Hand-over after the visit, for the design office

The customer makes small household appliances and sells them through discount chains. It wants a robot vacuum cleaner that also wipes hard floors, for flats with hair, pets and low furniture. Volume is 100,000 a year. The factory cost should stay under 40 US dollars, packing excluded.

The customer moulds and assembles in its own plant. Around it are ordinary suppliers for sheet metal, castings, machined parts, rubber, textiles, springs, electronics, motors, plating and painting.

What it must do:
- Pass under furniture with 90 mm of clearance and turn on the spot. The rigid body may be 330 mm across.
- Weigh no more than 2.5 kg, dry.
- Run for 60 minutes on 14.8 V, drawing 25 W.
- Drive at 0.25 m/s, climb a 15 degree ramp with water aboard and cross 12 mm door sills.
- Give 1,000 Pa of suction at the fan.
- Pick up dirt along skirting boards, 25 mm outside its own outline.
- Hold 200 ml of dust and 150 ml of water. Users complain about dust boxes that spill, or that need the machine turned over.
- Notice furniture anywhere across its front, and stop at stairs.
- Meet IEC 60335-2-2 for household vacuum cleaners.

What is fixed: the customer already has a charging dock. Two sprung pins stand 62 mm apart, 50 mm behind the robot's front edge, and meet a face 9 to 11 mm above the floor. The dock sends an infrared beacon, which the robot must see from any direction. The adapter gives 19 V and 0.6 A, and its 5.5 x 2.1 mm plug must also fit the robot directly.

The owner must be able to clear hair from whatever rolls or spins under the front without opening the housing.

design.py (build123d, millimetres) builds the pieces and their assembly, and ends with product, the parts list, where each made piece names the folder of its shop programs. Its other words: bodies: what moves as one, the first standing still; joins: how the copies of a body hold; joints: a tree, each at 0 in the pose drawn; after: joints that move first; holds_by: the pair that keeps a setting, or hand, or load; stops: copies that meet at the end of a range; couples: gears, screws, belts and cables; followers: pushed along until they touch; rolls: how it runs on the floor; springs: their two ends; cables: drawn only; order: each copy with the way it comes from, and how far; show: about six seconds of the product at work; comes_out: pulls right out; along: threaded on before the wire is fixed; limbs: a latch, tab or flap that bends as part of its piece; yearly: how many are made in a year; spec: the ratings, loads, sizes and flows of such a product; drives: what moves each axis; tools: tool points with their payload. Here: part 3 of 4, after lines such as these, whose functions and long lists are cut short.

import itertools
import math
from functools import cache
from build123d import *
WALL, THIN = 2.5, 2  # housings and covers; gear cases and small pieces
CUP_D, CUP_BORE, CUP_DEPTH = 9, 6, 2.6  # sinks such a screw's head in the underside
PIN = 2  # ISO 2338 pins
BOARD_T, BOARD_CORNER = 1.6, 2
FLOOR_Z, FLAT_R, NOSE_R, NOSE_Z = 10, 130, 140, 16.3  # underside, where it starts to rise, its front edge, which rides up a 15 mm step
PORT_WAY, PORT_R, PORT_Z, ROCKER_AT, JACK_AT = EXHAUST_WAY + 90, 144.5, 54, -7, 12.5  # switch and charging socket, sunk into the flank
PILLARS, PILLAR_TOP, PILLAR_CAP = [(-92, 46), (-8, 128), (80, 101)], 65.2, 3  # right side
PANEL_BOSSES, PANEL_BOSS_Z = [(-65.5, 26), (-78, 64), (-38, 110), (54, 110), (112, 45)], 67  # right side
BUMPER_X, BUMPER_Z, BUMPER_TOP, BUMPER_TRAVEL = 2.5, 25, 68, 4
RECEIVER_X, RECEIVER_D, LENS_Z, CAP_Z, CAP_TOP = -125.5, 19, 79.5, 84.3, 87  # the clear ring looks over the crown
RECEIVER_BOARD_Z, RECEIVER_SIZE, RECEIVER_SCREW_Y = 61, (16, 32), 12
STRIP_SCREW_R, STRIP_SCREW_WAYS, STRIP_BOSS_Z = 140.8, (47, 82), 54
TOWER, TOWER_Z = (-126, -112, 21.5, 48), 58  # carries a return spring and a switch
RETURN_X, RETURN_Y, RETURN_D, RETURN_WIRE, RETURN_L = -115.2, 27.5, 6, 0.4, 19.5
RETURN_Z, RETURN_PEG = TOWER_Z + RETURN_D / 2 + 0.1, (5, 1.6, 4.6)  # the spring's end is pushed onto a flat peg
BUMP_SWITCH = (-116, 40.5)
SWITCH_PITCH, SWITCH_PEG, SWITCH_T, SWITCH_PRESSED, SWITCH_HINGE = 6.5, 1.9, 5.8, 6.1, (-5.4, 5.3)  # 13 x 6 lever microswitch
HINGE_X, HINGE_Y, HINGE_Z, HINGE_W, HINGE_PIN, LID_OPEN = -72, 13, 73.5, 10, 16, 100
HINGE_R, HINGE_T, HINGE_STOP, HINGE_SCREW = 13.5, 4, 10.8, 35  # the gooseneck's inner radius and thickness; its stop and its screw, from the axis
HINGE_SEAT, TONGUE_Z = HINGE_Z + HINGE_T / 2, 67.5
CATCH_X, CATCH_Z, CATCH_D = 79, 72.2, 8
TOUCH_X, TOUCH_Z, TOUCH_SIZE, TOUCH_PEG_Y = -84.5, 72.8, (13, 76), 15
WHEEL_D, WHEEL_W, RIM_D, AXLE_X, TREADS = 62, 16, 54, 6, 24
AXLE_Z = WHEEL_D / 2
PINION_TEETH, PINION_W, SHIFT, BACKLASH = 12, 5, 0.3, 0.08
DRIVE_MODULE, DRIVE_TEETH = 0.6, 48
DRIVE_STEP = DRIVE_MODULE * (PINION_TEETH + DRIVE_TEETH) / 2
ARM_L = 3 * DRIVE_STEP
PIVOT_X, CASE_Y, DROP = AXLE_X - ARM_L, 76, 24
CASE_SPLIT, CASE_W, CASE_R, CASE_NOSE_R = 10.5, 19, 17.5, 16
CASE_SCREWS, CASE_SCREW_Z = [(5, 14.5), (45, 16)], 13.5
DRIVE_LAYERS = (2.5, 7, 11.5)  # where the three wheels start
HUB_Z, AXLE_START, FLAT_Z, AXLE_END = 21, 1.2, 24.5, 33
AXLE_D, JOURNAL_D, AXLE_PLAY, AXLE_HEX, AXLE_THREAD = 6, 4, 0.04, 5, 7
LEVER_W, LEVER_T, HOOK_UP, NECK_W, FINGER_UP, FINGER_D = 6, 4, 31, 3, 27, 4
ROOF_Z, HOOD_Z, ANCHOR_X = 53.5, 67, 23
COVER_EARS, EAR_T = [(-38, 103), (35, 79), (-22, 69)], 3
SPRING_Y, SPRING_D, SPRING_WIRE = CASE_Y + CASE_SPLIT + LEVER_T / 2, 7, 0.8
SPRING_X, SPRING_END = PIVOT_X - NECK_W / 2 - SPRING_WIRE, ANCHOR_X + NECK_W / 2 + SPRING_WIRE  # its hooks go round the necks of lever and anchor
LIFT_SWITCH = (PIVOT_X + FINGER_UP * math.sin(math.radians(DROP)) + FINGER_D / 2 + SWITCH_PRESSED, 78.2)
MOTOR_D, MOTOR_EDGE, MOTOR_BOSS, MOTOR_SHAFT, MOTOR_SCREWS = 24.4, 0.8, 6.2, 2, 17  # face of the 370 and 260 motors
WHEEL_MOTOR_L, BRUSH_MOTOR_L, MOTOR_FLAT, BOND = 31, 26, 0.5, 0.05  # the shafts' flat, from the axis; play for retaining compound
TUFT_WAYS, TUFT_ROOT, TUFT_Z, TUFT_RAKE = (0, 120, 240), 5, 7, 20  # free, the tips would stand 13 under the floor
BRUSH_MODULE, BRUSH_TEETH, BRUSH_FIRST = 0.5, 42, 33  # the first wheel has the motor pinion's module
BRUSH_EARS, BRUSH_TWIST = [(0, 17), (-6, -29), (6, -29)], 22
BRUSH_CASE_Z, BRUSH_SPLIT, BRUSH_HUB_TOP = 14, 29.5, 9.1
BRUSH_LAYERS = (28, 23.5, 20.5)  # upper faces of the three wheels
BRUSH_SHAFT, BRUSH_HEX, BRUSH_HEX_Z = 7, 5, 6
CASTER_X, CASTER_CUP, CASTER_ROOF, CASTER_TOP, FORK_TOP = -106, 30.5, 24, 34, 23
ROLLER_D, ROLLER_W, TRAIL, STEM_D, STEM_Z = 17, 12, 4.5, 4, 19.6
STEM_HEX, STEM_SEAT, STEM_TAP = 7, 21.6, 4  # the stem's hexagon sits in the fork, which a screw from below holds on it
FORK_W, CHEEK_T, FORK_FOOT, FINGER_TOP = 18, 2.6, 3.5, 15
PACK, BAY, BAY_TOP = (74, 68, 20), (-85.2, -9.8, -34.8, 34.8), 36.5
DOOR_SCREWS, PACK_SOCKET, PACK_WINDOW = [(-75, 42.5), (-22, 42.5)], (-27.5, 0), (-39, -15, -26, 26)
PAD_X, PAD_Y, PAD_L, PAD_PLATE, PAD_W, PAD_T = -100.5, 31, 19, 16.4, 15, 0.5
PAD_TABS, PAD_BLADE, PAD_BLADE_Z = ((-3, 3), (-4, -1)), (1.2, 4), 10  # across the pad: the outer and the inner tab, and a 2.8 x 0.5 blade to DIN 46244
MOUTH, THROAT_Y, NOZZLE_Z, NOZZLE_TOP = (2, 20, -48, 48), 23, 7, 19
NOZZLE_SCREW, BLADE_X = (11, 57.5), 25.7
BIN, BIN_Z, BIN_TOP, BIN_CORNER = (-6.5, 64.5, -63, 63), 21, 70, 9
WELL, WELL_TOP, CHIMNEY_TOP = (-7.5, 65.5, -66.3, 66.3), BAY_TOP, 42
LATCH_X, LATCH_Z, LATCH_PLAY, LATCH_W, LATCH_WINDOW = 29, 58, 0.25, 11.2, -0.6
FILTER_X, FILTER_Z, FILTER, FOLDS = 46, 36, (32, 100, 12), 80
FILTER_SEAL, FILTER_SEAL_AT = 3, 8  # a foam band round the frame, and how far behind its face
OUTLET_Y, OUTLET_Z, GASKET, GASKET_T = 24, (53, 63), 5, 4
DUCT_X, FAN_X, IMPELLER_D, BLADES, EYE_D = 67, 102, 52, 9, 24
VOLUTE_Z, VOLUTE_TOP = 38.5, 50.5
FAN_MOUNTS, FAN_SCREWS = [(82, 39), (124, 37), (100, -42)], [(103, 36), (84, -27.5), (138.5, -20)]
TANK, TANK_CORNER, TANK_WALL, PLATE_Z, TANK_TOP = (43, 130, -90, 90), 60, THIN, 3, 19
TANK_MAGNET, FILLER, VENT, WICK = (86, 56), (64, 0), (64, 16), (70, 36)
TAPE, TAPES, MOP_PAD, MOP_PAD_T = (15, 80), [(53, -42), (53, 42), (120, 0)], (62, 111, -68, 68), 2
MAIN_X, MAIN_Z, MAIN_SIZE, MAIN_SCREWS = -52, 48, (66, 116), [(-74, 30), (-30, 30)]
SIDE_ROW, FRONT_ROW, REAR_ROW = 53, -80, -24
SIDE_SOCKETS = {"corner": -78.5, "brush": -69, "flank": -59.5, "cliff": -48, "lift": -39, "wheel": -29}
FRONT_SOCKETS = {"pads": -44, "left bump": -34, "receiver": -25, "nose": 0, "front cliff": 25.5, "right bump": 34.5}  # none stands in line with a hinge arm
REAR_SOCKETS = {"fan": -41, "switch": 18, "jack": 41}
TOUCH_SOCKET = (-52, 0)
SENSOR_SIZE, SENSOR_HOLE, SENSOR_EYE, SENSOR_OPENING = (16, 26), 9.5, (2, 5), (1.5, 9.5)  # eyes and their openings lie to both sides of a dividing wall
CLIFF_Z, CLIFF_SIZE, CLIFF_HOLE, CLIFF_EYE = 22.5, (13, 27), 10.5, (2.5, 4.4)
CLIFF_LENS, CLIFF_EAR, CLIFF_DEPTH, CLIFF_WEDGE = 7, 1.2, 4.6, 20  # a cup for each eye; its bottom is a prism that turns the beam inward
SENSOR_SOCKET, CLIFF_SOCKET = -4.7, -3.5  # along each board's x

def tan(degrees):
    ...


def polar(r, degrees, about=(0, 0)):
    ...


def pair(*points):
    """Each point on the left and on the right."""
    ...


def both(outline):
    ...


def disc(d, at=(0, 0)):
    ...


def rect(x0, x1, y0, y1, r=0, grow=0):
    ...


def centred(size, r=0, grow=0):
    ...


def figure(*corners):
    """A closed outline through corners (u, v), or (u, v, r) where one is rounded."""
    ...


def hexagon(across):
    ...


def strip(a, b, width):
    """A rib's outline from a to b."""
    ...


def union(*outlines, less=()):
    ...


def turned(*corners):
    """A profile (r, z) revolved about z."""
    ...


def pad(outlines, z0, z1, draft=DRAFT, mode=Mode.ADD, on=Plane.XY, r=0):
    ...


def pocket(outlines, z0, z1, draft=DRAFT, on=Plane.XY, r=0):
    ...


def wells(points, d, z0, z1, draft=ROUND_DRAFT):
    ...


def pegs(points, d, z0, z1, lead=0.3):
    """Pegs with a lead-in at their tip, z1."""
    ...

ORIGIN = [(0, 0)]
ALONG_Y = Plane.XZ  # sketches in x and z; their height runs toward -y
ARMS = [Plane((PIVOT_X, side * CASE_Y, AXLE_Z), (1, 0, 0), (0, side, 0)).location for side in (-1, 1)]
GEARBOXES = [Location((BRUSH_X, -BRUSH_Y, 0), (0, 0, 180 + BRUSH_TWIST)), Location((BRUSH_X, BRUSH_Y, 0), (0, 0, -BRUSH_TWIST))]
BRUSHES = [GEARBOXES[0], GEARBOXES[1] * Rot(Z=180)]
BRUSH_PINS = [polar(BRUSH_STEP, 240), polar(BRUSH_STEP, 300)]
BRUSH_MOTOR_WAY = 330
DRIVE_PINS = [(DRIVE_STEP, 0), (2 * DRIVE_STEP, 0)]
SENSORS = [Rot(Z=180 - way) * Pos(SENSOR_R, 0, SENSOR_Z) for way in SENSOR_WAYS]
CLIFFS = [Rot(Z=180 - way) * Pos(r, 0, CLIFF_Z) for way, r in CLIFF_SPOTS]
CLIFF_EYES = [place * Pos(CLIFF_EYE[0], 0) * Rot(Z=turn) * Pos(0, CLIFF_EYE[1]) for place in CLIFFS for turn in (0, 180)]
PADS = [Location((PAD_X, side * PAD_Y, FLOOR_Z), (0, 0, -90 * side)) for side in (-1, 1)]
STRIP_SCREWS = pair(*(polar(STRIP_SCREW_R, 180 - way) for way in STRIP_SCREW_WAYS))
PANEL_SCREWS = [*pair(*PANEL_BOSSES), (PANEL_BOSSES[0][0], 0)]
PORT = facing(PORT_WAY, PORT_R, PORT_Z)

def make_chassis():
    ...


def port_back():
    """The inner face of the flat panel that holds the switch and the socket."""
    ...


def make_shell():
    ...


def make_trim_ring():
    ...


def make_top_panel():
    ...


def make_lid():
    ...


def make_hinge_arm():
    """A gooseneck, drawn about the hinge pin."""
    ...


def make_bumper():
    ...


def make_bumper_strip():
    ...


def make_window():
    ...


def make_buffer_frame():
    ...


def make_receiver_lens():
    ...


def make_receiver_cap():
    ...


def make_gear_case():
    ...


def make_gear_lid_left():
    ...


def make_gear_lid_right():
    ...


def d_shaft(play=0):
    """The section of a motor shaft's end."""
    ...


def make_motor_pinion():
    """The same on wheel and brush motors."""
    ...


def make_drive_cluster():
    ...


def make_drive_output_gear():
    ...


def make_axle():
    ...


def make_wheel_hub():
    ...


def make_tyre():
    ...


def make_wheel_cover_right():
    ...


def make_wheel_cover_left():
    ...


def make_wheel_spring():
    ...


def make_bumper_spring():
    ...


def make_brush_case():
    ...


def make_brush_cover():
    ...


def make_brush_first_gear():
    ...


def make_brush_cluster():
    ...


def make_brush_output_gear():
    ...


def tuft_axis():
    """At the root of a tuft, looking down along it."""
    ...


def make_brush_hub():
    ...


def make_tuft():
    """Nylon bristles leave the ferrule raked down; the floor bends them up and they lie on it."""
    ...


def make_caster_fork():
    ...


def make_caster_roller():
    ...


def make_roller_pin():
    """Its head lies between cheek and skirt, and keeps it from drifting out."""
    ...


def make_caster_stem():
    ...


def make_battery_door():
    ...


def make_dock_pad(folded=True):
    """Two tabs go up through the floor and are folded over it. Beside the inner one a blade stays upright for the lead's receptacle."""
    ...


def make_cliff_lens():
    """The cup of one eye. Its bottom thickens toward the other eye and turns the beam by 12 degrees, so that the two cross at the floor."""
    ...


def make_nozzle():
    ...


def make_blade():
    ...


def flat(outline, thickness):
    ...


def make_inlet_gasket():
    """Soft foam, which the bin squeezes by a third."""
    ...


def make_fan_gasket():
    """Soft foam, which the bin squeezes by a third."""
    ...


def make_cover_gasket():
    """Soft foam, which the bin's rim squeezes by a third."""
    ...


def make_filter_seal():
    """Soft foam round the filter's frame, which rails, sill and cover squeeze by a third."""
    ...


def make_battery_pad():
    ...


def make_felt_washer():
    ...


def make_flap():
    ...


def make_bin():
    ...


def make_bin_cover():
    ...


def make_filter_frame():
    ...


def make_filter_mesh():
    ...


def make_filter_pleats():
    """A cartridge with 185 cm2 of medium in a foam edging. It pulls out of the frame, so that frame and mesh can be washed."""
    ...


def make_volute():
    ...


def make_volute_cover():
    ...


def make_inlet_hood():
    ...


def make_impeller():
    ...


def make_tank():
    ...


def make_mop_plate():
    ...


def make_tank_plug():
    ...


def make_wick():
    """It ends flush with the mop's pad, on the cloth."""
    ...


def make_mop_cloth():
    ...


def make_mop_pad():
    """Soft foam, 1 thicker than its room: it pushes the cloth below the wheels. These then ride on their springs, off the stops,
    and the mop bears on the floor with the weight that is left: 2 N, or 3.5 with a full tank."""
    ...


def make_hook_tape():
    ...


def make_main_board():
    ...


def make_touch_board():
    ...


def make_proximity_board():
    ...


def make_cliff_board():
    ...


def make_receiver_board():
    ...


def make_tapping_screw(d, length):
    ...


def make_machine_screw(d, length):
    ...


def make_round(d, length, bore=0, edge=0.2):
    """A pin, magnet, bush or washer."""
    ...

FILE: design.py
def make_e_clip():
    return flat(union(disc(7), less=[disc(3.2), figure((0, -1.3), (3.6, -1.7), (3.6, 1.7), (0, 1.3))]), 0.6)


def make_grommet():
    with BuildPart() as grommet:
        add(turned((2, -1.5), (4.5, -1.5, 0.6), (4.5, 0, 0.6), (3, 0), (3, 1.5), (4.5, 1.5, 0.6), (4.5, 3, 0.6), (2, 3)))
    return grommet.part


def make_motor(d, length, encoder=False):
    """A can with its face on z = 0, two M2.5 holes along y and two terminals behind."""
    with BuildPart() as can:
        add(turned((0, -length), (d / 2, -length, MOTOR_EDGE), (d / 2, 0, MOTOR_EDGE), (MOTOR_BOSS / 2, 0), (MOTOR_BOSS / 2, 1.7), (0, 1.7)))
        wells(pair((0, MOTOR_SCREWS / 2)), 2.5, 0, -4, 0)
        if encoder:
            pad(both(rect(-1, 1, 8.7, 9.3)), -length, -length - 1, 0)
            pad(disc(d - 1), -length - 1, -length - 2.2, 0)
            pad([rect(7.5, 11.5, -6, 6), rect(-9.5, -7.5, -2, 2)], -length - 2.2, -length - 5, 0)  # socket and Hall sensor
        else:
            pad(both(rect(-1, 1, 8.7, 9.3)), -length, -length - 2.5 * (d == MOTOR_D) - 0.5, 0)
        wells(ORIGIN, MOTOR_SHAFT + 0.06, 2, -length - 3, 0)
    return can.part


def make_rotor(length, reach, flat_from, encoder=False):
    with BuildPart() as rotor:
        pegs(ORIGIN, MOTOR_SHAFT, -length - 3 * encoder, reach, 0.2)
        pocket(union(disc(2 * MOTOR_SHAFT), less=[d_shaft()]), flat_from, reach, 0)
        if encoder:
            pad(disc(13), -length - 2.7, -length - 5, 0)  # magnet disc
    return rotor.part


def make_battery():
    length, width, height = PACK
    with BuildPart() as pack:  # four 18650 cells and their protection board in a sleeve
        with BuildSketch(Plane.XZ), Locations((0, height / 2)):
            RectangleRounded(length, height, 9)
        extrude(amount=width / 2, both=True)
    return pack.part


def make_switch_case():
    with BuildPart() as case:
        pad(rect(-6.4, 6.4, -1.5, 5, 0.4), 0, SWITCH_T, 0)
        wells([(side * SWITCH_PITCH / 2, 0) for side in (-1, 1)], 2, 0, SWITCH_T, 0)
        pocket([disc(1.3, SWITCH_HINGE), rect(-2.75, -0.25, 2.2, 5)], 1.2, SWITCH_T - 1.2, 0)
        pad([rect(x - 0.25, x + 0.25, -5, -1.5) for x in (-5.08, 0, 5.08)], 2.3, 3.5, 0)  # terminals, from the hinge's end: common, normally open, normally closed
    return case.part


def make_switch_lever():
    with BuildPart() as lever:
        pad(union(disc(1.2, SWITCH_HINGE), strip(SWITCH_HINGE, polar(10.8, 12.5, SWITCH_HINGE), 0.3)), 1.3, SWITCH_T - 1.3, 0)
        pad(rect(-2.3, -0.7, 4, 6), 2.1, 3.7, 0)  # plunger
    return lever.part


def make_rocker_housing():
    with BuildPart() as housing:
        pad(centred((21, 15), 1), 0, 2, 0)
        pad(centred((18.9, 12.7)), 0, -12.5, 0)
        wedge = figure((9.4, -2.05), (10.15, -2.4), (9.4, -8.1))
        pad([wedge, wedge.mirror(Plane.YZ)], -2.9, 2.9, 0, on=ALONG_Y)
        pocket(centred((16.9, 11.3)), 2, -4.6, 0)
        pocket(disc(1.3, (0, 1)), -6.1, 6.1, 0, ALONG_Y)
        pad([Pos(x, 0) * centred((0.8, 4.8)) for x in (0, 7)], -12.5, -20, 0)
    return housing.part


def make_rocker():
    with BuildPart() as rocker:
        with BuildSketch(Plane.XZ), Locations(Location((0, 1), 10)):
            Circle(8.3)
            Polygon((0, 1.3), (-8.3, 2.8), (-8.3, -2), (8.3, -2), (8.3, 2.8), align=None, mode=Mode.INTERSECT)
        extrude(amount=5.5, both=True)
        pad(disc(1.2, (0, 1)), -6.05, 6.05, 0, on=ALONG_Y)
    return rocker.part


def make_jack():
    with BuildPart() as jack:  # for a 5.5 x 2.1 barrel plug
        add(turned((0, -13), (3.25, -13), (3.25, -8), (4, -8), (4, 0), (5, 0), (5, 2), (2.85, 2), (2.85, -7.5), (1, -7.5), (1, 0), (0, 0)))
    return jack.part


def make_jack_nut():
    return flat(union(hexagon(13), less=[disc(8)]), 4)


# ======== Places
FLIP = Rot(X=180)
ROCKER_PLACE, JACK_PLACE = (PORT.location * Pos(x, 0) for x in (ROCKER_AT, JACK_AT))
LIFT_SWITCHES = [Pos(LIFT_SWITCH[0], -LIFT_SWITCH[1], ROOF_Z + SWITCH_T) * FLIP * Rot(Z=90), Pos(*LIFT_SWITCH, ROOF_Z) * Rot(Z=90)]
BUMP_SWITCHES = [Pos(BUMP_SWITCH[0], -BUMP_SWITCH[1], TOWER_Z + SWITCH_T) * FLIP * Rot(Z=90), Pos(*BUMP_SWITCH, TOWER_Z) * Rot(Z=90)]
BRUSH_MOTORS = [box * Pos(Z=BRUSH_SPLIT + THIN) * Rot(Z=BRUSH_MOTOR_WAY - 90) * FLIP for box in GEARBOXES]
AXLES = [arm * Pos(X=ARM_L) for arm in ARMS]
FAN = Pos(FAN_X, 0, VOLUTE_Z)
FILTER_PLACE = Pos(FILTER_X, 0, FILTER_Z + FILTER[0] / 2) * Plane.YZ.location
MOTOR_HOLES = pair((0, MOTOR_SCREWS / 2))
PACK_X = (BAY[0] + BAY[1]) / 2

if __name__ == "__main__":
    small, longer, large = make_tapping_screw(2.2, 6.5), make_tapping_screw(2.2, 9.5), make_tapping_screw(2.9, 9.5)
    motor_screw, wheel_screw = make_machine_screw(2.5, 5), make_machine_screw(3, 8)
    gear_case, pinion, drive_cluster, drive_output_gear = make_gear_case(), make_motor_pinion(), make_drive_cluster(), make_drive_output_gear()
    axle, wheel_hub, tyre, wheel_spring, bumper_spring = make_axle(), make_wheel_hub(), make_tyre(), make_wheel_spring(), make_bumper_spring()
    wheel_motor, wheel_rotor = make_motor(MOTOR_D, WHEEL_MOTOR_L, True), make_rotor(WHEEL_MOTOR_L, 8, DRIVE_LAYERS[0], True)
    brush_motor, brush_rotor = make_motor(MOTOR_D, BRUSH_MOTOR_L), make_rotor(BRUSH_MOTOR_L, 8, DRIVE_LAYERS[0])
    fan_motor, fan_rotor = make_motor(28, 15.5), make_rotor(15.5, 10, 2.4)
    brush_case, brush_cover, brush_first_gear, brush_cluster = make_brush_case(), make_brush_cover(), make_brush_first_gear(), make_brush_cluster()
    brush_output_gear, brush_hub, tuft, felt_washer = make_brush_output_gear(), make_brush_hub(), make_tuft(), make_felt_washer()
    pin_16, pin_18 = make_round(PIN, HINGE_PIN), make_round(PIN, 18)
    inner_bush, outer_bush, washer = make_round(8, 4, JOURNAL_D), make_round(10, 6, AXLE_D), make_round(6, 0.5, 2.7, 0)
    lid_magnet, tank_magnet, grommet, wick, hook_tape = make_round(CATCH_D, 3), make_round(10, 3), make_grommet(), make_wick(), make_hook_tape()
    switch_case, switch_lever, hinge_arm, dock_pad = make_switch_case(), make_switch_lever(), make_hinge_arm(), make_dock_pad()
    proximity_board, cliff_board, cliff_lens = make_proximity_board(), make_cliff_board(), make_cliff_lens()
    assembly = Compound(children=[
        Location() * make_chassis(),  # Chassis-1
        Location() * make_shell(),  # Shell-1
        Location() * make_trim_ring(),  # Trim ring-1
        Location() * make_top_panel(),  # Top panel-1
        *[Pos(*p, PILLAR_TOP - PILLAR_CAP) * FLIP * large for p in pair(*PILLARS)],  # Housing screw
        *[Pos(*p, PANEL_BOSS_Z - THIN) * FLIP * small for p in PANEL_SCREWS],  # Panel screw
        Location() * make_lid(),  # Lid-1
        *[Pos(*p, HINGE_Z) * Rot(X=90) * hinge_arm for p in pair((HINGE_X, HINGE_Y))],  # Hinge arm
        *[Pos(*p, TONGUE_Z) * FLIP * longer for p in pair((HINGE_X + HINGE_SCREW, HINGE_Y))],  # Hinge screw
        *[Pos(x, y + HINGE_PIN / 2, HINGE_Z) * Rot(X=90) * pin_16 for x, y in pair((HINGE_X, HINGE_Y))],  # Hinge pin
        *[Pos(CATCH_X, 0, z) * lid_magnet for z in (CATCH_Z - 3, CATCH_Z + 0.2)],  # Lid magnet
        Location() * make_bumper(),  # Bumper-1
        Location() * make_bumper_strip(),  # Bumper strip-1
        *[Pos(*p, STRIP_BOSS_Z - THIN) * FLIP * large for p in STRIP_SCREWS],  # Strip screw
        Location() * make_window(),  # Sensor window-1
        Location() * make_buffer_frame(),  # Buffer frame-1
        Location((RECEIVER_X, 0, 0)) * make_receiver_lens(),  # Receiver lens-1
        Location((RECEIVER_X, 0, 0)) * make_receiver_cap(),  # Receiver cap-1
        Location((RECEIVER_X, 0, RECEIVER_BOARD_Z - BOARD_T)) * make_receiver_board(),  # Receiver board-1
        *[Pos(*p, RECEIVER_BOARD_Z - BOARD_T) * FLIP * small for p in pair((RECEIVER_X, RECEIVER_SCREW_Y))],  # Receiver screw
        *[Pos(*p, RETURN_Z) * Rot(Y=-90) * bumper_spring for p in pair((RETURN_X, RETURN_Y))],  # Bumper spring
        *[place * switch_case for place in BUMP_SWITCHES],  # Bump switch
        *[place * switch_lever for place in BUMP_SWITCHES],  # Bump switch lever
        *[arm * gear_case for arm in ARMS],  # Gear case
        ARMS[0] * make_gear_lid_left(),  # Left gear lid-1
        ARMS[1] * make_gear_lid_right(),  # Right gear lid-1
        *[arm * Pos(*p, CASE_SCREW_Z) * longer for arm in ARMS for p in pair(*CASE_SCREWS)],  # Gear case screw
        *[arm * wheel_motor for arm in ARMS],  # Wheel motor
        *[arm * wheel_rotor for arm in ARMS],  # Wheel motor rotor
        *[arm * Pos(*p, THIN) * motor_screw for arm in ARMS for p in MOTOR_HOLES],  # Wheel motor screw
        *[place * Pos(Z=DRIVE_LAYERS[0]) * pinion for place in ARMS + BRUSH_MOTORS],  # Motor pinion
        *[arm * Pos(*p, 0.5) * pin_18 for arm in ARMS for p in DRIVE_PINS],  # Drive pin
        *[arm * Pos(*p, z) * drive_cluster for arm in ARMS for p, z in zip(DRIVE_PINS, DRIVE_LAYERS)],  # Drive cluster gear
        *[place * Pos(Z=DRIVE_LAYERS[2]) * drive_output_gear for place in AXLES],  # Drive output gear
        *[place * axle for place in AXLES],  # Axle
        *[place * Pos(Z=THIN) * inner_bush for place in AXLES],  # Inner bush
        *[place * Pos(Z=CASE_W - THIN) * outer_bush for place in AXLES],  # Outer bush
        *[place * wheel_hub for place in AXLES],  # Wheel hub
        *[place * Pos(Z=HUB_Z + WHEEL_W / 2) * tyre for place in AXLES],  # Tyre
        *[place * Pos(Z=AXLE_END + THIN) * wheel_screw for place in AXLES],  # Wheel screw
        Location() * make_wheel_cover_left(),  # Left wheel cover-1
        Location() * make_wheel_cover_right(),  # Right wheel cover-1
        *[Pos(*p, AXLE_Z + EAR_T) * large for p in pair(*COVER_EARS)],  # Wheel cover screw
        *[Pos(*p, AXLE_Z + HOOK_UP) * Rot(Y=90) * Rot(Z=90) * wheel_spring for p in pair((SPRING_X, SPRING_Y))],  # Wheel spring
        *[place * switch_case for place in LIFT_SWITCHES],  # Lift switch
        *[place * switch_lever for place in LIFT_SWITCHES],  # Lift switch lever
        *[box * brush_case for box in GEARBOXES],  # Brush case
        *[box * brush_cover for box in GEARBOXES],  # Brush cover
        *[box * Pos(*p, BRUSH_SPLIT + THIN) * longer for box in GEARBOXES for p in BRUSH_EARS],  # Brush case screw
        *[place * brush_motor for place in BRUSH_MOTORS],  # Brush motor
        *[place * brush_rotor for place in BRUSH_MOTORS],  # Brush motor rotor
        *[place * Pos(*p, THIN) * motor_screw for place in BRUSH_MOTORS for p in MOTOR_HOLES],  # Brush motor screw
        *[box * Pos(*p, BRUSH_CASE_Z) * pin_16 for box in GEARBOXES for p in BRUSH_PINS],  # Brush pin
        *[box * Pos(*BRUSH_PINS[0], BRUSH_LAYERS[0]) * Rot(Z=180) * FLIP * brush_first_gear for box in GEARBOXES],  # Brush first gear
        *[box * Pos(*BRUSH_PINS[1], BRUSH_LAYERS[1]) * FLIP * brush_cluster for box in GEARBOXES],  # Brush cluster gear
        *[place * brush_output_gear for place in BRUSHES],  # Brush output gear
        *[place * Pos(Z=BRUSH_HUB_TOP) * felt_washer for place in BRUSHES],  # Felt washer
        *[place * brush_hub for place in BRUSHES],  # Brush hub
        *[place * Rot(Z=a) * tuft for place in BRUSHES for a in TUFT_WAYS],  # Tuft
        *[place * Pos(Z=BRUSH_HEX_Z - 1.2) * FLIP * small for place in BRUSHES],  # Brush screw
        Location((CASTER_X, 0, 0)) * make_caster_fork(),  # Caster fork-1
        Location((CASTER_X, 0, 0)) * make_caster_stem(),  # Caster stem-1
        Location((CASTER_X, 0, CASTER_TOP + 0.22)) * make_e_clip(),  # Caster clip-1
        Location((CASTER_X, 0, STEM_Z), (180, 0, 0)) * motor_screw,  # Caster screw-1
        Location((CASTER_X + TRAIL, 0, ROLLER_D / 2), (90, 0, 0)) * make_caster_roller(),  # Caster roller-1
        Location((CASTER_X + TRAIL, FORK_W / 2, ROLLER_D / 2), (90, 0, 0)) * make_roller_pin(),  # Roller pin-1
        Location() * make_nozzle(),  # Nozzle-1
        Location((BLADE_X, 0, 0)) * make_blade(),  # Blade-1
        *[Pos(*p, NOZZLE_Z + CUP_DEPTH) * FLIP * large for p in pair(NOZZLE_SCREW)],  # Nozzle screw
        Location((0, 0, NOZZLE_TOP)) * make_inlet_gasket(),  # Inlet gasket-1
        Location() * make_bin(),  # Bin-1
        Location() * make_bin_cover(),  # Bin cover-1
        Location((0, 0, BIN_TOP - 1.5)) * make_cover_gasket(),  # Cover gasket-1
        Location((0, 0, CHIMNEY_TOP)) * make_flap(),  # Inlet flap-1
        FILTER_PLACE * make_filter_frame(),  # Filter frame-1
        FILTER_PLACE * Pos(Z=1.2) * make_filter_mesh(),  # Filter mesh-1
        FILTER_PLACE * make_filter_pleats(),  # Filter pleats-1
        FILTER_PLACE * Pos(Z=FILTER_SEAL_AT) * make_filter_seal(),  # Filter seal-1
        Plane.YZ.offset(DUCT_X - GASKET_T).location * make_fan_gasket(),  # Fan gasket-1
        Location() * make_volute(),  # Volute-1
        Location() * make_volute_cover(),  # Volute cover-1
        Location() * make_inlet_hood(),  # Inlet hood-1
        *[Pos(*p, VOLUTE_TOP + WALL) * longer for p in FAN_SCREWS],  # Volute screw
        FAN * fan_motor,  # Fan motor-1
        FAN * fan_rotor,  # Fan motor rotor-1
        *[FAN * Pos(*p, THIN) * motor_screw for p in MOTOR_HOLES],  # Fan motor screw
        FAN * make_impeller(),  # Impeller-1
        *[Pos(*p, VOLUTE_Z) * grommet for p in FAN_MOUNTS],  # Fan grommet
        *[Pos(*p, VOLUTE_Z + 3) * washer for p in FAN_MOUNTS],  # Fan washer

        *[Pos(*p, VOLUTE_Z + 3.5) * small for p in FAN_MOUNTS],  # Fan mount screw
        Location() * make_tank(),  # Tank-1
        Location() * make_mop_plate(),  # Mop plate-1
        Location((*FILLER, TANK_TOP - 2.2)) * make_tank_plug(),  # Tank plug-1
        *[Pos(*p, z) * tank_magnet for z in (TANK_TOP, TANK_TOP - 3) for p in pair(TANK_MAGNET)],  # Tank magnet
        *[Pos(*p, PLATE_Z - MOP_PAD_T) * wick for p in pair(WICK)],  # Wick
        *[Pos(*p, PLATE_Z - 1) * hook_tape for p in TAPES],  # Hook tape
        Location((0, 0, PLATE_Z - MOP_PAD_T)) * make_mop_pad(),  # Mop pad-1
        Location() * make_mop_cloth(),  # Mop cloth-1
        Location((PACK_X, 0, FLOOR_Z + WALL)) * make_battery(),  # Battery-1
        Location((PACK_X - 10, 0, BAY_TOP - WALL - 2)) * make_battery_pad(),  # Battery pad-1
        Location() * make_battery_door(),  # Battery door-1
        *[Pos(*p, FLOOR_Z + CUP_DEPTH) * FLIP * large for p in pair(*DOOR_SCREWS)],  # Door screw
        *[place * dock_pad for place in PADS],  # Dock pad
        Location((MAIN_X, 0, MAIN_Z)) * make_main_board(),  # Main board-1
        *[Pos(*p, MAIN_Z + BOARD_T) * small for p in pair(*MAIN_SCREWS)],  # Main board screw
        Location((TOUCH_X, 0, TOUCH_Z + BOARD_T), (180, 0, 0)) * make_touch_board(),  # Touch board-1
        *[place * proximity_board for place in SENSORS],  # Proximity board
        *[place * Pos(0, SENSOR_HOLE) * FLIP * small for place in SENSORS],  # Proximity screw
        *[eye * cliff_lens for eye in CLIFF_EYES],  # Cliff lens
        *[place * Pos(Z=CLIFF_EAR) * cliff_board for place in CLIFFS],  # Cliff board
        *[place * Pos(CLIFF_EYE[0], CLIFF_HOLE, CLIFF_EAR + BOARD_T) * longer for place in CLIFFS],  # Cliff screw
        ROCKER_PLACE * make_rocker_housing(),  # Main switch-1
        ROCKER_PLACE * make_rocker(),  # Main switch rocker-1
        JACK_PLACE * make_jack(),  # Charging socket-1
        port_back().location * Pos(JACK_AT, 0, -4) * make_jack_nut(),  # Socket nut-1
    ])


# ======== Product
def made(name, material, finish, **more):
    return {name: {"folder": name.lower().replace(" ", "_"), "material": material, "finish": finish, **more}}


def bought(what, *names, **more):
    return {name: {"bought": what, **more} for name in names}


def motor(name, what, grams, rotor_grams):
    holes = [{"male": False, "d": 2.5, "pitch": 0.45, "from": [x, y, 0], "to": [x, y, -4]} for x, y in MOTOR_HOLES]
    return {**bought(what, name, material="steel", finish="zinc steel", grams=grams, threads=holes), **bought(what, name + " rotor", material="steel", finish="steel", grams=rotor_grams)}


def copies(name, count, first=1):
    return [f"{name}-{k}" for k in range(first, first + count)]


def own(name, side, each=1):
    """The copies of one side: 0 is left, 1 right."""
    return copies(name, each, side * each + 1)


def xyz(place, *point):
    return [round(v, 2) for v in (place * Pos(*point)).position]


def way(place, *direction):
    return [round(v, 4) for v in (place * Pos(*direction)).position - place.position]


def hinge(name, on, moves, at, axis, **more):
    return {"name": name, "type": "hinge", "on": on, "moves": moves, "at": list(at), "axis": list(axis), **more}


def put(names, direction=None, travel=30):
    names = [names] if isinstance(names, str) else names
    return {"put": names, "from": list(direction), "travel": travel} if direction else {"put": names}


def lead(d, colour, *corners, ends_on="frame"):
    """A wire along straight runs, bent round each corner."""
    corners = [Vector(*c) for c in corners]
    ways = [(b - a).normalized() for a, b in zip(corners, corners[1:])]
    points = [(corners[0], ways[0])]
    for corner, before, after in zip(corners[1:], ways, ways[1:]):
        back = 3.3 * d * tan(before.get_angle(after) / 2)
        points += [(corner - before * back, before), (corner + after * back, after)]
    points.append((corners[-1], ways[-1]))
    points = [p for p, q in zip(points, points[1:] + [None]) if q is None or (p[0] - q[0]).length > 1.2 or p is points[0]]
    return {"d": d, "finish": colour + " plastic", "through": [[ends_on if k == len(points) - 1 else "frame", [round(v, 2) for v in p], [round(v, 3) for v in w]] for k, (p, w) in enumerate(points)]}


def ribbon(colours, d, first, last, *corners, ends_on="frame"):
    """Cores side by side, pin for pin; first and last point from pin 1 to the other pins of its two plugs. It lies flat in each bend and twists between them."""
    corners = [Vector(*c) for c in corners]
    axes = [(b - a).cross(c - b).normalized() for a, b, c in zip(corners, corners[1:], corners[2:])]
    choices = ([Vector(first), *(axis * sign for axis, sign in zip(axes, signs)), Vector(last)] for signs in itertools.product((1, -1), repeat=len(axes)))
    aside = max(choices, key=lambda row: sorted(round(a.dot(b), 3) for a, b in zip(row, row[1:])))
    return [lead(d, colour, *(c + a * 1.1 * d * (k - (len(colours) - 1) / 2) for c, a in zip(corners, aside)), ends_on=ends_on) for k, colour in enumerate(colours)]


def sensor_ribbon(colour, first, sensor, *corners, ends_on="frame"):
    """Steady supply, the emitter's pulses, signal and ground to a sensor board."""
    return ribbon(("red", "white", colour, "black"), 1, first, way(sensor, 0, 1, 0), *corners, ends_on=ends_on)


def rising(socket, height, along=(0, 0)):
    """A lead's first run, up out of its socket on the main board."""
    x, y = socket[0] + along[0], socket[1] + along[1]
    return (x, y, MAIN_Z + BOARD_T + 6), (x, y, height)


def falling(place, x, top, height):
    """A lead's last run, down into the socket of a sensor board."""
    end = xyz(place, x, 0, top + 6)
    return (*end[:2], height), end


UP, DOWN, ALONG, ACROSS = (0, 0, 1), (0, 0, -1), (1, 0, 0), (0, 1, 0)
FIVE_CORES = ("red", "yellow", "white", "blue", "black")
SIDES = ("left", "right")
BLACK, GLOSS, NAVY, WHITE = "#17181b plastic", "#0e131f plastic", "#23254f paint", "white plastic"
MICROSWITCH = "lever microswitch, 12.8 x 6.5 x 5.8, 3 A, with leads and a JST ZH plug"
ROCKER = "rectangular rocker switch 21 x 15, cut-out 19.2 x 13, 1-pole, 6 A"
bodies, joints, couples, joins, stops, springs, followers, drives, groups, harness = {"frame": []}, [], [], [], [], [], [], [], [], []

for k, (side, s) in enumerate(zip(SIDES, (-1, 1))):
    one = lambda name, k=k: own(name, k)[0]
    gear_lid, wheel_cover = f"{side.title()} gear lid-1", f"{side.title()} wheel cover-1"
    arm, out, across = f"{side} arm", (0, s, 0), (0, 1, 0)
    first, second = own("Drive cluster gear", k, 2)
    bodies |= {arm: [one("Gear case"), gear_lid, one("Wheel motor"), one("Inner bush"), one("Outer bush"), *own("Gear case screw", k, 4), *own("Wheel motor screw", k, 2), *own("Drive pin", k, 2)],
               f"{side} drive rotor": [one("Wheel motor rotor"), one("Motor pinion")], f"{side} drive gear 1": [first], f"{side} drive gear 2": [second],
               f"{side} wheel": [one(n) for n in ("Axle", "Drive output gear", "Wheel hub", "Tyre", "Wheel screw")],
               f"{side} lift lever": [one("Lift switch lever")], f"{side} bump lever": [one("Bump switch lever")]}
    train = [f"{side} drive rotor", f"{side} drive gear 1", f"{side} drive gear 2", f"{side} wheel"]
    joints += [hinge(f"{side} suspension", "frame", arm, xyz(ARMS[k], 0, 0, 0), across, range=[0, DROP], lifted=True)]
    joints += [hinge(name, arm, name, xyz(ARMS[k], n * DRIVE_STEP, 0, CASE_SPLIT), across) for n, name in enumerate(train)]
    meshes = [(one("Motor pinion"), first), (first, second), (second, one("Drive output gear"))]
    couples += [{"follows": a, "drive": b, "ratio": -DRIVE_TEETH / PINION_TEETH, "between": list(mesh)} for a, b, mesh in zip(train, train[1:], meshes)][::-1]
    stops += [{"joint": f"{side} suspension", "at": at, "between": [gear_lid, wheel_cover]} for at in (0, DROP)]
    springs += [{"copy": one("Wheel spring"), "from": [arm, [SPRING_X, s * SPRING_Y, AXLE_Z + HOOK_UP]], "to": ["frame", [SPRING_END, s * SPRING_Y, AXLE_Z + HOOK_UP]]},
                {"copy": one("Bumper spring"), "from": ["frame", [RETURN_X, s * RETURN_Y, RETURN_Z]], "to": ["bumper", [RETURN_X - RETURN_L, s * RETURN_Y, RETURN_Z]]}]
    for name, place, presser in (("lift", LIFT_SWITCHES[k], gear_lid), ("bump", BUMP_SWITCHES[k], "Bumper-1")):
        lever = f"{side} {name} lever"
        joints += [hinge(lever, "frame", lever, xyz(place, *SWITCH_HINGE, SWITCH_T / 2), way(place, 0, 0, -1), range=[0, 10.5])]
        followers += [{"joint": lever, "between": [bodies[lever][0], presser], "toward": -1}]
    joins += [[a, b, "press"] for a, b in [(one("Drive output gear"), one("Axle")), (one("Inner bush"), one("Gear case")), (one("Outer bush"), gear_lid)]]
    joins += [[one("Tyre"), one("Wheel hub"), "overmould"]]
    joins += [[one("Motor pinion"), one("Wheel motor rotor"), "glue"]]  # the flat drives it, retaining compound keeps it on
    joins += [[one("Wheel screw"), one("Axle"), "glue"], *([screw, one(m), "glue"] for m in ("Wheel motor", "Brush motor") for screw in own(m + " screw", k, 2))]  # thread locker
    joins += [[one("Lift switch"), wheel_cover, "glue"], [one("Bump switch"), "Chassis-1", "glue"]]
    drives += [{"joint": f"{side} wheel", "by": [one("Wheel motor"), one("Wheel motor rotor")], "rated": 0.13, "peak": 0.6, "speed": 525, "brake": False}]
    groups += [{"group": f"{side} axle", "steps": [put(one("Axle")), put(one("Drive output gear"), (0, -s, 0), 20)]},
               {"group": f"{side} gear lid", "steps": [put(gear_lid), put(one("Outer bush"), (0, -s, 0), 20)]},
               {"group": f"{side} tyred wheel", "steps": [put(one("Wheel hub")), put(one("Tyre"), (0, -s, 0), 20)]},
               {"group": f"{side} wheel arm", "steps": [
                   put(one("Gear case")), put([one("Wheel motor"), one("Wheel motor rotor")], (0, -s, 0), 20), put(own("Wheel motor screw", k, 2), out, 20), put(one("Motor pinion"), out, 20),
                   put([one("Inner bush"), *own("Drive pin", k, 2)], out, 20), put(first, out, 20), put(second, out, 20), put(f"@{side} axle", out, 20), put(f"@{side} gear lid", out, 35),
                   put(own("Gear case screw", k, 4), out), put(f"@{side} tyred wheel", out, 20), put(one("Wheel screw"), out, 15)]}]

    brush_pinion, first, second = f"Motor pinion-{k + 3}", one("Brush first gear"), one("Brush cluster gear")
    train = [f"{side} brush rotor", f"{side} brush gear 1", f"{side} brush gear 2", f"{side} brush"]
    bodies |= dict(zip(train, ([one("Brush motor rotor"), brush_pinion], [first], [second], [*(one(n) for n in ("Brush output gear", "Brush hub", "Brush screw", "Felt washer")), *own("Tuft", k, 3)])))
    joints += [hinge(name, "frame", name, xyz(GEARBOXES[k], *p, BRUSH_LAYERS[2]), (0, 0, s)) for name, p in zip(train, ORIGIN + BRUSH_PINS + ORIGIN)]
    meshes = [(brush_pinion, first), (first, second), (second, one("Brush output gear"))]
    couples += [{"follows": a, "drive": b, "ratio": -count / PINION_TEETH, "between": list(mesh)} for a, b, mesh, count in zip(train, train[1:], meshes, (BRUSH_FIRST, BRUSH_TEETH, BRUSH_TEETH))][::-1]
    joins += [[brush_pinion, one("Brush motor rotor"), "glue"], *([t, one("Brush hub"), "glue"] for t in own("Tuft", k, 3))]
    drives += [{"joint": f"{side} brush", "by": [one("Brush motor"), one("Brush motor rotor")], "rated": 0.035, "peak": 0.14, "speed": 1330, "brake": False}]
    groups += [{"group": f"{side} brush head", "steps": [put(one("Brush cover")), put([one("Brush motor"), one("Brush motor rotor")], UP, 15), put(own("Brush motor screw", k, 2), DOWN, 15), put(brush_pinion, DOWN, 15)]},
               {"group": f"{side} brush drive", "steps": [put(one("Brush case")), put(own("Brush pin", k, 2), UP, 20), put(one("Brush output gear"), UP), put(second, UP, 20), put(first, UP, 20), put(f"@{side} brush head", UP, 15)]},
               {"group": f"{side} side brush", "steps": [put(one("Brush hub")), *(put(t, way(BRUSHES[k] * Rot(Z=a) * tuft_axis().location, 0, 0, 1), 20) for a, t in zip(TUFT_WAYS, own("Tuft", k, 3)))]}]

    socket = {name: (x, s * SIDE_ROW) for name, x in SIDE_SOCKETS.items()}
    encoder = xyz(ARMS[k], 11.5, 0, -WHEEL_MOTOR_L - 3.6)
    corner, flank, cliff = SENSORS[2 + s], SENSORS[2 + 2 * s], CLIFFS[1 + s]
    harness += [*ribbon(FIVE_CORES, 1, ALONG, UP, *rising(socket["wheel"], 61), (-28, s * 63, 61), (-26, s * 63, 41), (-24, *encoder[1:]), encoder, ends_on=arm),
                *sensor_ribbon("yellow", ALONG, corner, *rising(socket["corner"], 61), (-92, s * 62, 60), *falling(corner, SENSOR_SOCKET, BOARD_T, 61), ends_on="bumper"),
                *sensor_ribbon("yellow", ALONG, flank, *rising(socket["flank"], 61), *falling(flank, SENSOR_SOCKET, BOARD_T, 61), ends_on="bumper"),
                *sensor_ribbon("orange", ALONG, cliff, *rising(socket["cliff"], 61), (-57.5, s * 70, 61), (-57.5, s * 103, 58), *falling(cliff, CLIFF_SOCKET, CLIFF_EAR + BOARD_T, 52))]
    for n, (colour, pin) in enumerate((("red", -1), ("black", 1))):
        tab, lift_tab, bump_tab = xyz(BRUSH_MOTORS[k], 0, 9 * pin, -BRUSH_MOTOR_L - 2.5), xyz(LIFT_SWITCHES[k], 5.08 * (n - 1), -5, SWITCH_T / 2), xyz(BUMP_SWITCHES[k], 5.08 * (n - 1), -5, SWITCH_T / 2)
        harness += [lead(1.2, colour, *rising(socket["brush"], tab[2], (pin, 0)), (-69 + pin, s * 72, tab[2]), tab),
                    lead(1, "green", *rising(socket["lift"], 62, (0.75 * pin, 0)), (-35 + pin, s * (69 - pin), 62), (-19 + pin, s * (69 - pin), 62), (-19 + pin, *lift_tab[1:]), lift_tab),
                    lead(1, "blue", *rising((FRONT_ROW, FRONT_SOCKETS[side + " bump"]), bump_tab[2], (0, 0.75 * s * pin)), (-99, s * (35.5 + pin), bump_tab[2]), bump_tab)]

front = {name: (FRONT_ROW, y) for name, y in FRONT_SOCKETS.items()}
rear = {name: (REAR_ROW, y) for name, y in REAR_SOCKETS.items()}
left_blade, right_blade = (xyz(place, (PAD_L - PAD_T) / 2, sum(PAD_BLADE) / 2, PAD_BLADE_Z) for place in PADS)
service_loop = [(x, y, 60) for x, y in ((-43, -12), (-43, -44), (-35, -44), (-35, 40), (-43, 40), (-43, 5))]  # 240 in all: the top stands on edge beside the robot while it is plugged in
harness += [*sensor_ribbon("yellow", ACROSS, SENSORS[2], *rising(front["nose"], 60), (-88, 0, 60), (-96, 0, 50), (-112, 10, 48), (-126, 10, 54), *falling(SENSORS[2], SENSOR_SOCKET, BOARD_T, 54), ends_on="bumper"),
            *sensor_ribbon("orange", ACROSS, CLIFFS[1], *rising(front["front cliff"], 60.5), (-100, 19, 60.5), (-104, 15, 40), (-120, 12, 36), *falling(CLIFFS[1], CLIFF_SOCKET, CLIFF_EAR + BOARD_T, 36)),
            *ribbon(("red", "white", "black"), 1, ACROSS, (0, -1, 0), *rising(front["receiver"], 61), (-96, -24, 61), (-103, 0, 57), (RECEIVER_X + 8, 0, 57), ends_on="bumper"),
            *ribbon(FIVE_CORES, 0.9, ACROSS, ACROSS, *rising(TOUCH_SOCKET, 60.5), *service_loop, (-50, 0, 63), (-60, 0, 62), (TOUCH_X - 7, 0, 62), (TOUCH_X - 7, 0, 71.2), (TOUCH_X - 2, 0, 71.2)),
            lead(1.2, "red", *rising(front["pads"], 62, (0, -1.25)), (*left_blade[:2], 46), left_blade),
            lead(1.2, "black", *rising(front["pads"], 62, (0, 1.25)), (-90, -26, 54), (-92, -18, 42), (*right_blade[:2], 42), right_blade),
            *ribbon(("red", "black", "blue", "yellow"), 1.3, (0, -1, 0), DOWN, *rising(rear["fan"], 61.5), (-15, -64, 59), (-5, -78, 59), (73, -78, 59), (75, -62, 30.5), (75, 0, 30.5), (FAN_X - 14, 0, 30.5))]
lying = FLOOR_Z + WALL + PACK[2] + 0.7  # the pack's lead lies along its top, so that the pack comes right out before it is unplugged
for n, colour in enumerate(("black", "black", "white", "red", "red"), -2):
    x, y = PACK_SOCKET[0] + 2.5 * n, 30 + 1.4 * n
    harness += [lead(1.3, colour, (x, PACK_SOCKET[1], MAIN_Z - 7), (x, PACK_SOCKET[1], lying), (x, y, lying), (PACK_X - 27, y, lying))]
for n in (0, 1):  # the leads of switch and socket also have a loop, which hangs behind the wheel
    x, z = 44 + 3.5 * n, 57 + 3.5 * n
    harness += ribbon(("red", "red"), 1.3, ACROSS, UP, *rising(rear["switch"], 62.5, (0, 2.5 * (1 - 2 * n))), (-16.5 + 3 * n, 32, 61), (-16.5 + 3 * n, 64, z), (-4, 76.3, z), (x, 76.3, z),
                      (x, 76.3, z - 22), (115 - x, 76.3, z - 22), (115 - x, 84 - 3 * n, PORT_Z), xyz(ROCKER_PLACE, 7 * n, 0, -36 - 3 * n), xyz(ROCKER_PLACE, 7 * n, 0, -20))
harness += ribbon(("red", "black"), 1.2, ACROSS, way(JACK_PLACE, 2, 0, 0), *rising(rear["jack"], 61), (-19.5, 64, 58), (-6, 80, 59), (20, 80, 59), (44, 84, 59), (44, 84, 34), (63, 84, 34), (63, 84, 47),
                  (50, 104, 47), xyz(JACK_PLACE, -1, 0, -24), xyz(JACK_PLACE, 0, 0, -13))

product = {
    "name": "Robot vacuum cleaner",
    "yearly": 100000,
    "pieces": {
        **made("Chassis", "ABS V0", BLACK), **made("Shell", "ABS V0", GLOSS), **made("Trim ring", "ABS", "chrome"), **made("Top panel", "ABS", NAVY), **made("Lid", "ABS", NAVY),
        **made("Hinge arm", "PA6-GF30", BLACK), **made("Bumper", "ABS", GLOSS), **made("Bumper strip", "ABS", BLACK),
        **made("Sensor window", "PC", "#120e0d plastic"),  # dyed: it passes infrared only
        **made("Buffer frame", "rubber", "#343a44 rubber"), **made("Receiver lens", "PC", "clear"), **made("Receiver cap", "ABS", "chrome"),
        **made("Bumper spring", "stainless steel 304", "stainless steel"), **made("Wheel spring", "spring steel", "steel"),
        **made("Gear case", "PA6-GF30", BLACK), **made("Left gear lid", "PA6-GF30", BLACK), **made("Right gear lid", "PA6-GF30", BLACK),
        **made("Motor pinion", "sintered bronze", "bronze"), **made("Drive cluster gear", "acetal (POM)", WHITE), **made("Drive output gear", "acetal (POM)", WHITE),
        **made("Axle", "stainless steel 303", "stainless steel", threads=[{"male": False, "d": 3, "pitch": 0.5, "from": [0, 0, AXLE_END], "to": [0, 0, AXLE_END - AXLE_THREAD]}]),
        **made("Wheel hub", "ABS", BLACK), **made("Tyre", "TPE", "#2a2a2c rubber"), **made("Left wheel cover", "ABS", BLACK), **made("Right wheel cover", "ABS", BLACK),
        **made("Brush case", "PA6-GF30", BLACK), **made("Brush cover", "PA6-GF30", BLACK), **made("Brush first gear", "acetal (POM)", WHITE),
        **made("Brush cluster gear", "acetal (POM)", WHITE), **made("Brush output gear", "acetal (POM)", WHITE), **made("Felt washer", "felt", "grey felt"), **made("Brush hub", "PA6", BLACK),
        **made("Caster fork", "acetal (POM)", BLACK), **made("Caster stem", "cold-heading steel C10C", "zinc steel", threads=[{"male": False, "d": 2.5, "pitch": 0.45, "from": [0, 0, STEM_SEAT], "to": [0, 0, STEM_SEAT + STEM_TAP]}]), **made("Caster roller", "PA6", WHITE),
        **made("Roller pin", "cold-heading steel C10C", "zinc steel"),
        **made("Nozzle", "ABS", BLACK), **made("Blade", "rubber", "black rubber"), **made("Inlet gasket", "foam", "black foam"), **made("Fan gasket", "foam", "black foam"),
        **made("Cover gasket", "foam", "black foam"), **made("Filter seal", "foam", "black foam"), **made("Mop pad", "foam", "black foam"),
        **made("Bin", "ABS", "clear"), **made("Bin cover", "ABS", "#7d838c plastic"), **made("Inlet flap", "rubber", "black rubber"),
        **made("Filter frame", "ABS", WHITE), **made("Filter mesh", "fabric", "white fabric"),
        **made("Volute", "ABS", BLACK), **made("Volute cover", "ABS", BLACK), **made("Inlet hood", "ABS", BLACK), **made("Impeller", "PA6-GF30", WHITE),
        **made("Tank", "ABS", "#2c3038 plastic"), **made("Mop plate", "ABS", "#2c3038 plastic"), **made("Tank plug", "silicone", "grey rubber"), **made("Wick", "felt", "white felt"),
        **made("Mop cloth", "fabric", "#4a5058 fabric"), **made("Battery pad", "foam", "black foam"), **made("Battery door", "ABS V0", BLACK),
        **made("Dock pad", "steel DC01", "nickel", set=True), **made("Cliff lens", "PC", "clear"),
        **made("Main board", "FR4", "green"), **made("Touch board", "FR4", "green"), **made("Proximity board", "FR4", "green"), **made("Cliff board", "FR4", "green"), **made("Receiver board", "FR4", "green"),
        **motor("Wheel motor", "brushed DC motor 370 with Hall encoder, D-cut shaft, 12 V 0.3 A, 5600 rpm, 2.9 mN m, stall 1.3 A", 58, 3),
        **motor("Brush motor", "brushed DC motor 260 with leads and a JST PH plug, D-cut shaft, 12 V 0.15 A, 7500 rpm, 1.3 mN m, stall 0.6 A, clockwise at the shaft with plus on red", 36, 1),
        **motor("Fan motor", "brushless DC motor 28 x 15 with built-in driver, D-cut shaft, 14.8 V 17 W, 16000 rpm, 8 mN m", 40, 0.8),
        **bought("lithium-ion battery pack, 4 x 18650, 14.8 V 2600 mAh, with protection board, thermistor and a JST XH 5 plug", "Battery", material="lithium cells", finish="blue plastic", grams=200),
        **bought(MICROSWITCH, "Bump switch", "Lift switch", material="pbt", finish="black plastic", grams=0.5),
        **bought(MICROSWITCH, "Bump switch lever", "Lift switch lever", material="stainless steel 301", finish="stainless steel", grams=0.1),
        **bought(ROCKER, "Main switch", material="pa66", finish="black plastic", grams=2.8), **bought(ROCKER, "Main switch rocker", material="pa66", finish="black plastic", grams=0.9),
        **bought("JACK 5.5x2.1", "Charging socket"), **bought("ISO4035 M8x1", "Socket nut"),
        **bought("sintered bronze bush 4 x 8 x 4", "Inner bush", material="sintered bronze", finish="bronze", grams=1),
        **bought("sintered bronze bush 6 x 10 x 6", "Outer bush", material="sintered bronze", finish="bronze", grams=2),
        **bought("rubber grommet for a 6 mm hole, 6 x 4, 1.5 mm panel", "Fan grommet", material="rubber", finish="black rubber", grams=0.23, flexible=True),
        **bought("nylon bristle tuft, 60 long, in a 3.2 ferrule", "Tuft", material="PA6", finish="#8a55d6 plastic", grams=0.7, flexible=True),
        **bought("pleated H10 filter cartridge with foam edging, 96 x 28 x 10, 185 cm2", "Filter pleats", material="paper", finish="white paper", grams=4),
        **bought("hook-and-loop tape pair, 15 x 80, self-adhesive hook and sew-on loop", "Hook tape", material="fabric", finish="black fabric", grams=0.6),
        **bought("MAGNET 8x3", "Lid magnet"), **bought("MAGNET 10x3", "Tank magnet"), **bought("DIN6799 3.2", "Caster clip"), **bought("ISO7089 M2.5", "Fan washer"),
        **bought("ISO2338 2x16", "Hinge pin", "Brush pin"), **bought("ISO2338 2x18", "Drive pin"),
        **bought("ISO7045 M2.5x5", "Wheel motor screw", "Brush motor screw", "Fan motor screw", "Caster screw"), **bought("ISO7045 M3x8", "Wheel screw"),
        **bought("TAPPING 2.2x6.5", "Panel screw", "Receiver screw", "Brush screw", "Fan mount screw", "Main board screw", "Proximity screw"),
        **bought("TAPPING 2.2x9.5", "Gear case screw", "Brush case screw", "Cliff screw", "Volute screw", "Hinge screw"),
        **bought("TAPPING 2.9x9.5", "Housing screw", "Strip screw", "Wheel cover screw", "Nozzle screw", "Door screw"),
    },
    "bodies": {
        **bodies,
        "bumper": ["Bumper-1", "Bumper strip-1", "Sensor window-1", "Buffer frame-1", "Receiver lens-1", "Receiver cap-1", "Receiver board-1", *copies("Receiver screw", 2), *copies("Strip screw", 4),
                   *copies("Proximity board", 5), *copies("Proximity screw", 5)],
        "lid": ["Lid-1", *copies("Hinge arm", 2), *copies("Hinge screw", 2), "Lid magnet-2"],
        "bin": ["Bin-1", "Bin cover-1", "Cover gasket-1", "Inlet flap-1", "Filter frame-1", "Filter mesh-1", "Filter pleats-1", "Filter seal-1"],
        "fan": ["Fan motor rotor-1", "Impeller-1"],
        "caster": ["Caster fork-1", "Caster stem-1", "Caster clip-1", "Caster screw-1", "Roller pin-1"],
        "roller": ["Caster roller-1"],
        "rocker": ["Main switch rocker-1"],
    },
    "joins": [
        *joins,
        *([a, b, "glue"] for a, b in [("Sensor window-1", "Bumper-1"), ("Buffer frame-1", "Bumper-1"), ("Receiver lens-1", "Bumper-1"), ("Receiver cap-1", "Receiver lens-1"),
                                      ("Lid magnet-1", "Shell-1"), ("Lid magnet-2", "Lid-1"), ("Inlet gasket-1", "Nozzle-1"), ("Fan gasket-1", "Inlet hood-1"), ("Inlet flap-1", "Bin-1"),
                                      ("Filter mesh-1", "Filter frame-1"), ("Filter seal-1", "Filter frame-1"), ("Cover gasket-1", "Bin cover-1"), ("Mop pad-1", "Mop plate-1"), ("Battery pad-1", "Chassis-1")]),
        *([plate, "Chassis-1", "stake"] for plate in copies("Dock pad", 2)),
        *(j for n in (1, 2) for j in ([f"Tank magnet-{n}", "Chassis-1", "glue"], [f"Tank magnet-{n + 2}", "Tank-1", "glue"], [f"Tank magnet-{n}", f"Tank magnet-{n + 2}", "magnet"])),
        *(j for tape in copies("Hook tape", 3) for j in ([tape, "Mop plate-1", "glue"], [tape, "Mop cloth-1", "sew"])),
        ["Inlet hood-1", "Volute cover-1", "weld"], ["Mop plate-1", "Tank-1", "weld"],  # ultrasonic
        *([soft, seat, "press"] for soft, seat in (("Tank plug-1", "Tank-1"), ("Wick-1", "Mop plate-1"), ("Wick-2", "Mop plate-1"))),  # soft, and pushed in by hand
        *([screw, "Fan motor-1", "glue"] for screw in copies("Fan motor screw", 2)),  # thread locker
        ["Caster screw-1", "Caster stem-1", "glue"],  # a light thread locker, which a screwdriver undoes
        ["Impeller-1", "Fan motor rotor-1", "glue"],  # keyed and bonded
        ["Roller pin-1", "Caster fork-1", "snap"], ["Bin cover-1", "Bin-1", "snap"], ["Main switch-1", "Shell-1", "snap"], *([g, "Volute-1", "snap"] for g in copies("Fan grommet", 3)),
    ],
    "joints": [
        *joints,
        hinge("fan", "frame", "fan", (FAN_X, 0, VOLUTE_Z), DOWN),
        hinge("caster", "frame", "caster", (CASTER_X, 0, FORK_TOP + 5), UP),
        hinge("roller", "caster", "roller", (CASTER_X + TRAIL, 0, ROLLER_D / 2), (0, 1, 0)),
        # Besides sliding, the bumper swings by up to a degree in its slots
        {"name": "bumper", "type": "slide", "on": "frame", "moves": "bumper", "at": [PILLARS[0][0], 0, BUMPER_TOP - 1], "axis": [1, 0, 0], "range": [0, BUMPER_TRAVEL]},
        hinge("lid", "frame", "lid", (HINGE_X, 0, HINGE_Z), (0, -1, 0), range=[0, LID_OPEN]),  # magnets keep it shut; open, it rests past centre
        # A hand lifts the bin; seated, it is kept down by the shut lid. As it rises off its wedges it also moves 1 forward, off the fan's gasket
        {"name": "bin", "type": "slide", "on": "frame", "moves": "bin", "at": [LATCH_X, 0, WELL_TOP], "axis": [0, 0, 1], "range": [0, 60], "comes_out": True, "holds_by": "hand", "after": {"lid": LID_OPEN}},
        hinge("main switch", "frame", "rocker", xyz(ROCKER_PLACE, 0, 0, 1), way(ROCKER_PLACE, 0, 1, 0), range=[0, 20]),
    ],
    "stops": [*stops, *({"joint": "bumper", "at": at, "between": ["Bumper-1", "Chassis-1"]} for at in (0, BUMPER_TRAVEL)),
              {"joint": "lid", "at": 0, "between": ["Lid-1", "Shell-1"]}, {"joint": "lid", "at": LID_OPEN, "between": ["Hinge arm-1", "Top panel-1"]}],
    "couples": couples,
    "followers": followers,
    "springs": springs,
    "limbs": [{"name": "flap", "of": "Inlet flap-1", "box": [[0, -26, -1], [MOUTH[1] - 4, 26, 2]], "at": [MOUTH[1] - 4, 0, 0.25], "axis": [0, 1, 0], "range": [0, 55]}],
    "rolls": {"along": [-1, 0, 0], "wheels": [["left wheel", "Tyre-1"], ["right wheel", "Tyre-2"], ["roller", "Caster roller-1"]]},
    "drives": [*drives, {"joint": "fan", "by": ["Fan motor-1", "Fan motor rotor-1"], "rated": 0.008, "peak": 0.015, "speed": 96000, "brake": False}],
    "tools": [{"on": "Tank-1", "at": [TANK_MAGNET[0], 0, TANK_TOP - 7], "payload_kg": 0.15}],
    # Rails: battery 14.8 V (12 to 16.8), 1.7 A running and 5.5 A with all motors at their peak, through the pack's protection, fuse F1 (5 A) and the main switch, which cuts every drive;
    #   the pack plugs into J1 under the board and the switch into J2, each with two 3 A contacts and two cores to a pole. 3.3 V 0.3 A from converter U2.
    #   Charging 19 V 0.6 A from the socket (J3) or the dock pads (J4, 2.8 mm receptacles on their blades), through fuse F3 and the charger U7,
    #   which works without the controller, also on a flat pack and with the main switch off.
    # Wheel motors with encoders: H-bridges U4 and U5, limited to 1 A, five-core ribbons from J10 and J20.
    # Brush motors: transistors Q3 and Q4, 0.8 A at stall, wire pairs from J11 and J21. Fan: its own driver, 2.2 A at most, behind fuse F2 (2.5 A); supply, speed and tacho in a four-core ribbon from J5.
    #   J11 has plus on the red core and J21 on the black, so that the two like brush drives turn opposite ways and both sweep inward.
    # Lift switches J12 and J22, bump switches J13 and J23: wire pairs from common and normally open to inputs of the controller U1.
    # Proximity boards J14, J15, J24, J25, J8 and cliff boards J16, J26, J9: four-core ribbons to analogue inputs. Receiver J7, touch board J6. No motor has a brake.
    "cables": harness,
    "order": [
        put("Chassis-1"),
        put([*copies("Dock pad", 2), *copies("Tank magnet", 2), "Battery pad-1"], DOWN),
        put("Caster stem-1", DOWN), put("Caster clip-1", (-1, 0, 0), 40), put("Caster fork-1", DOWN), put("Caster screw-1", DOWN),
        {"group": "roller", "steps": [put("Caster roller-1"), put("Roller pin-1", (0, 1, 0))]},
        put("@roller", DOWN, 20),
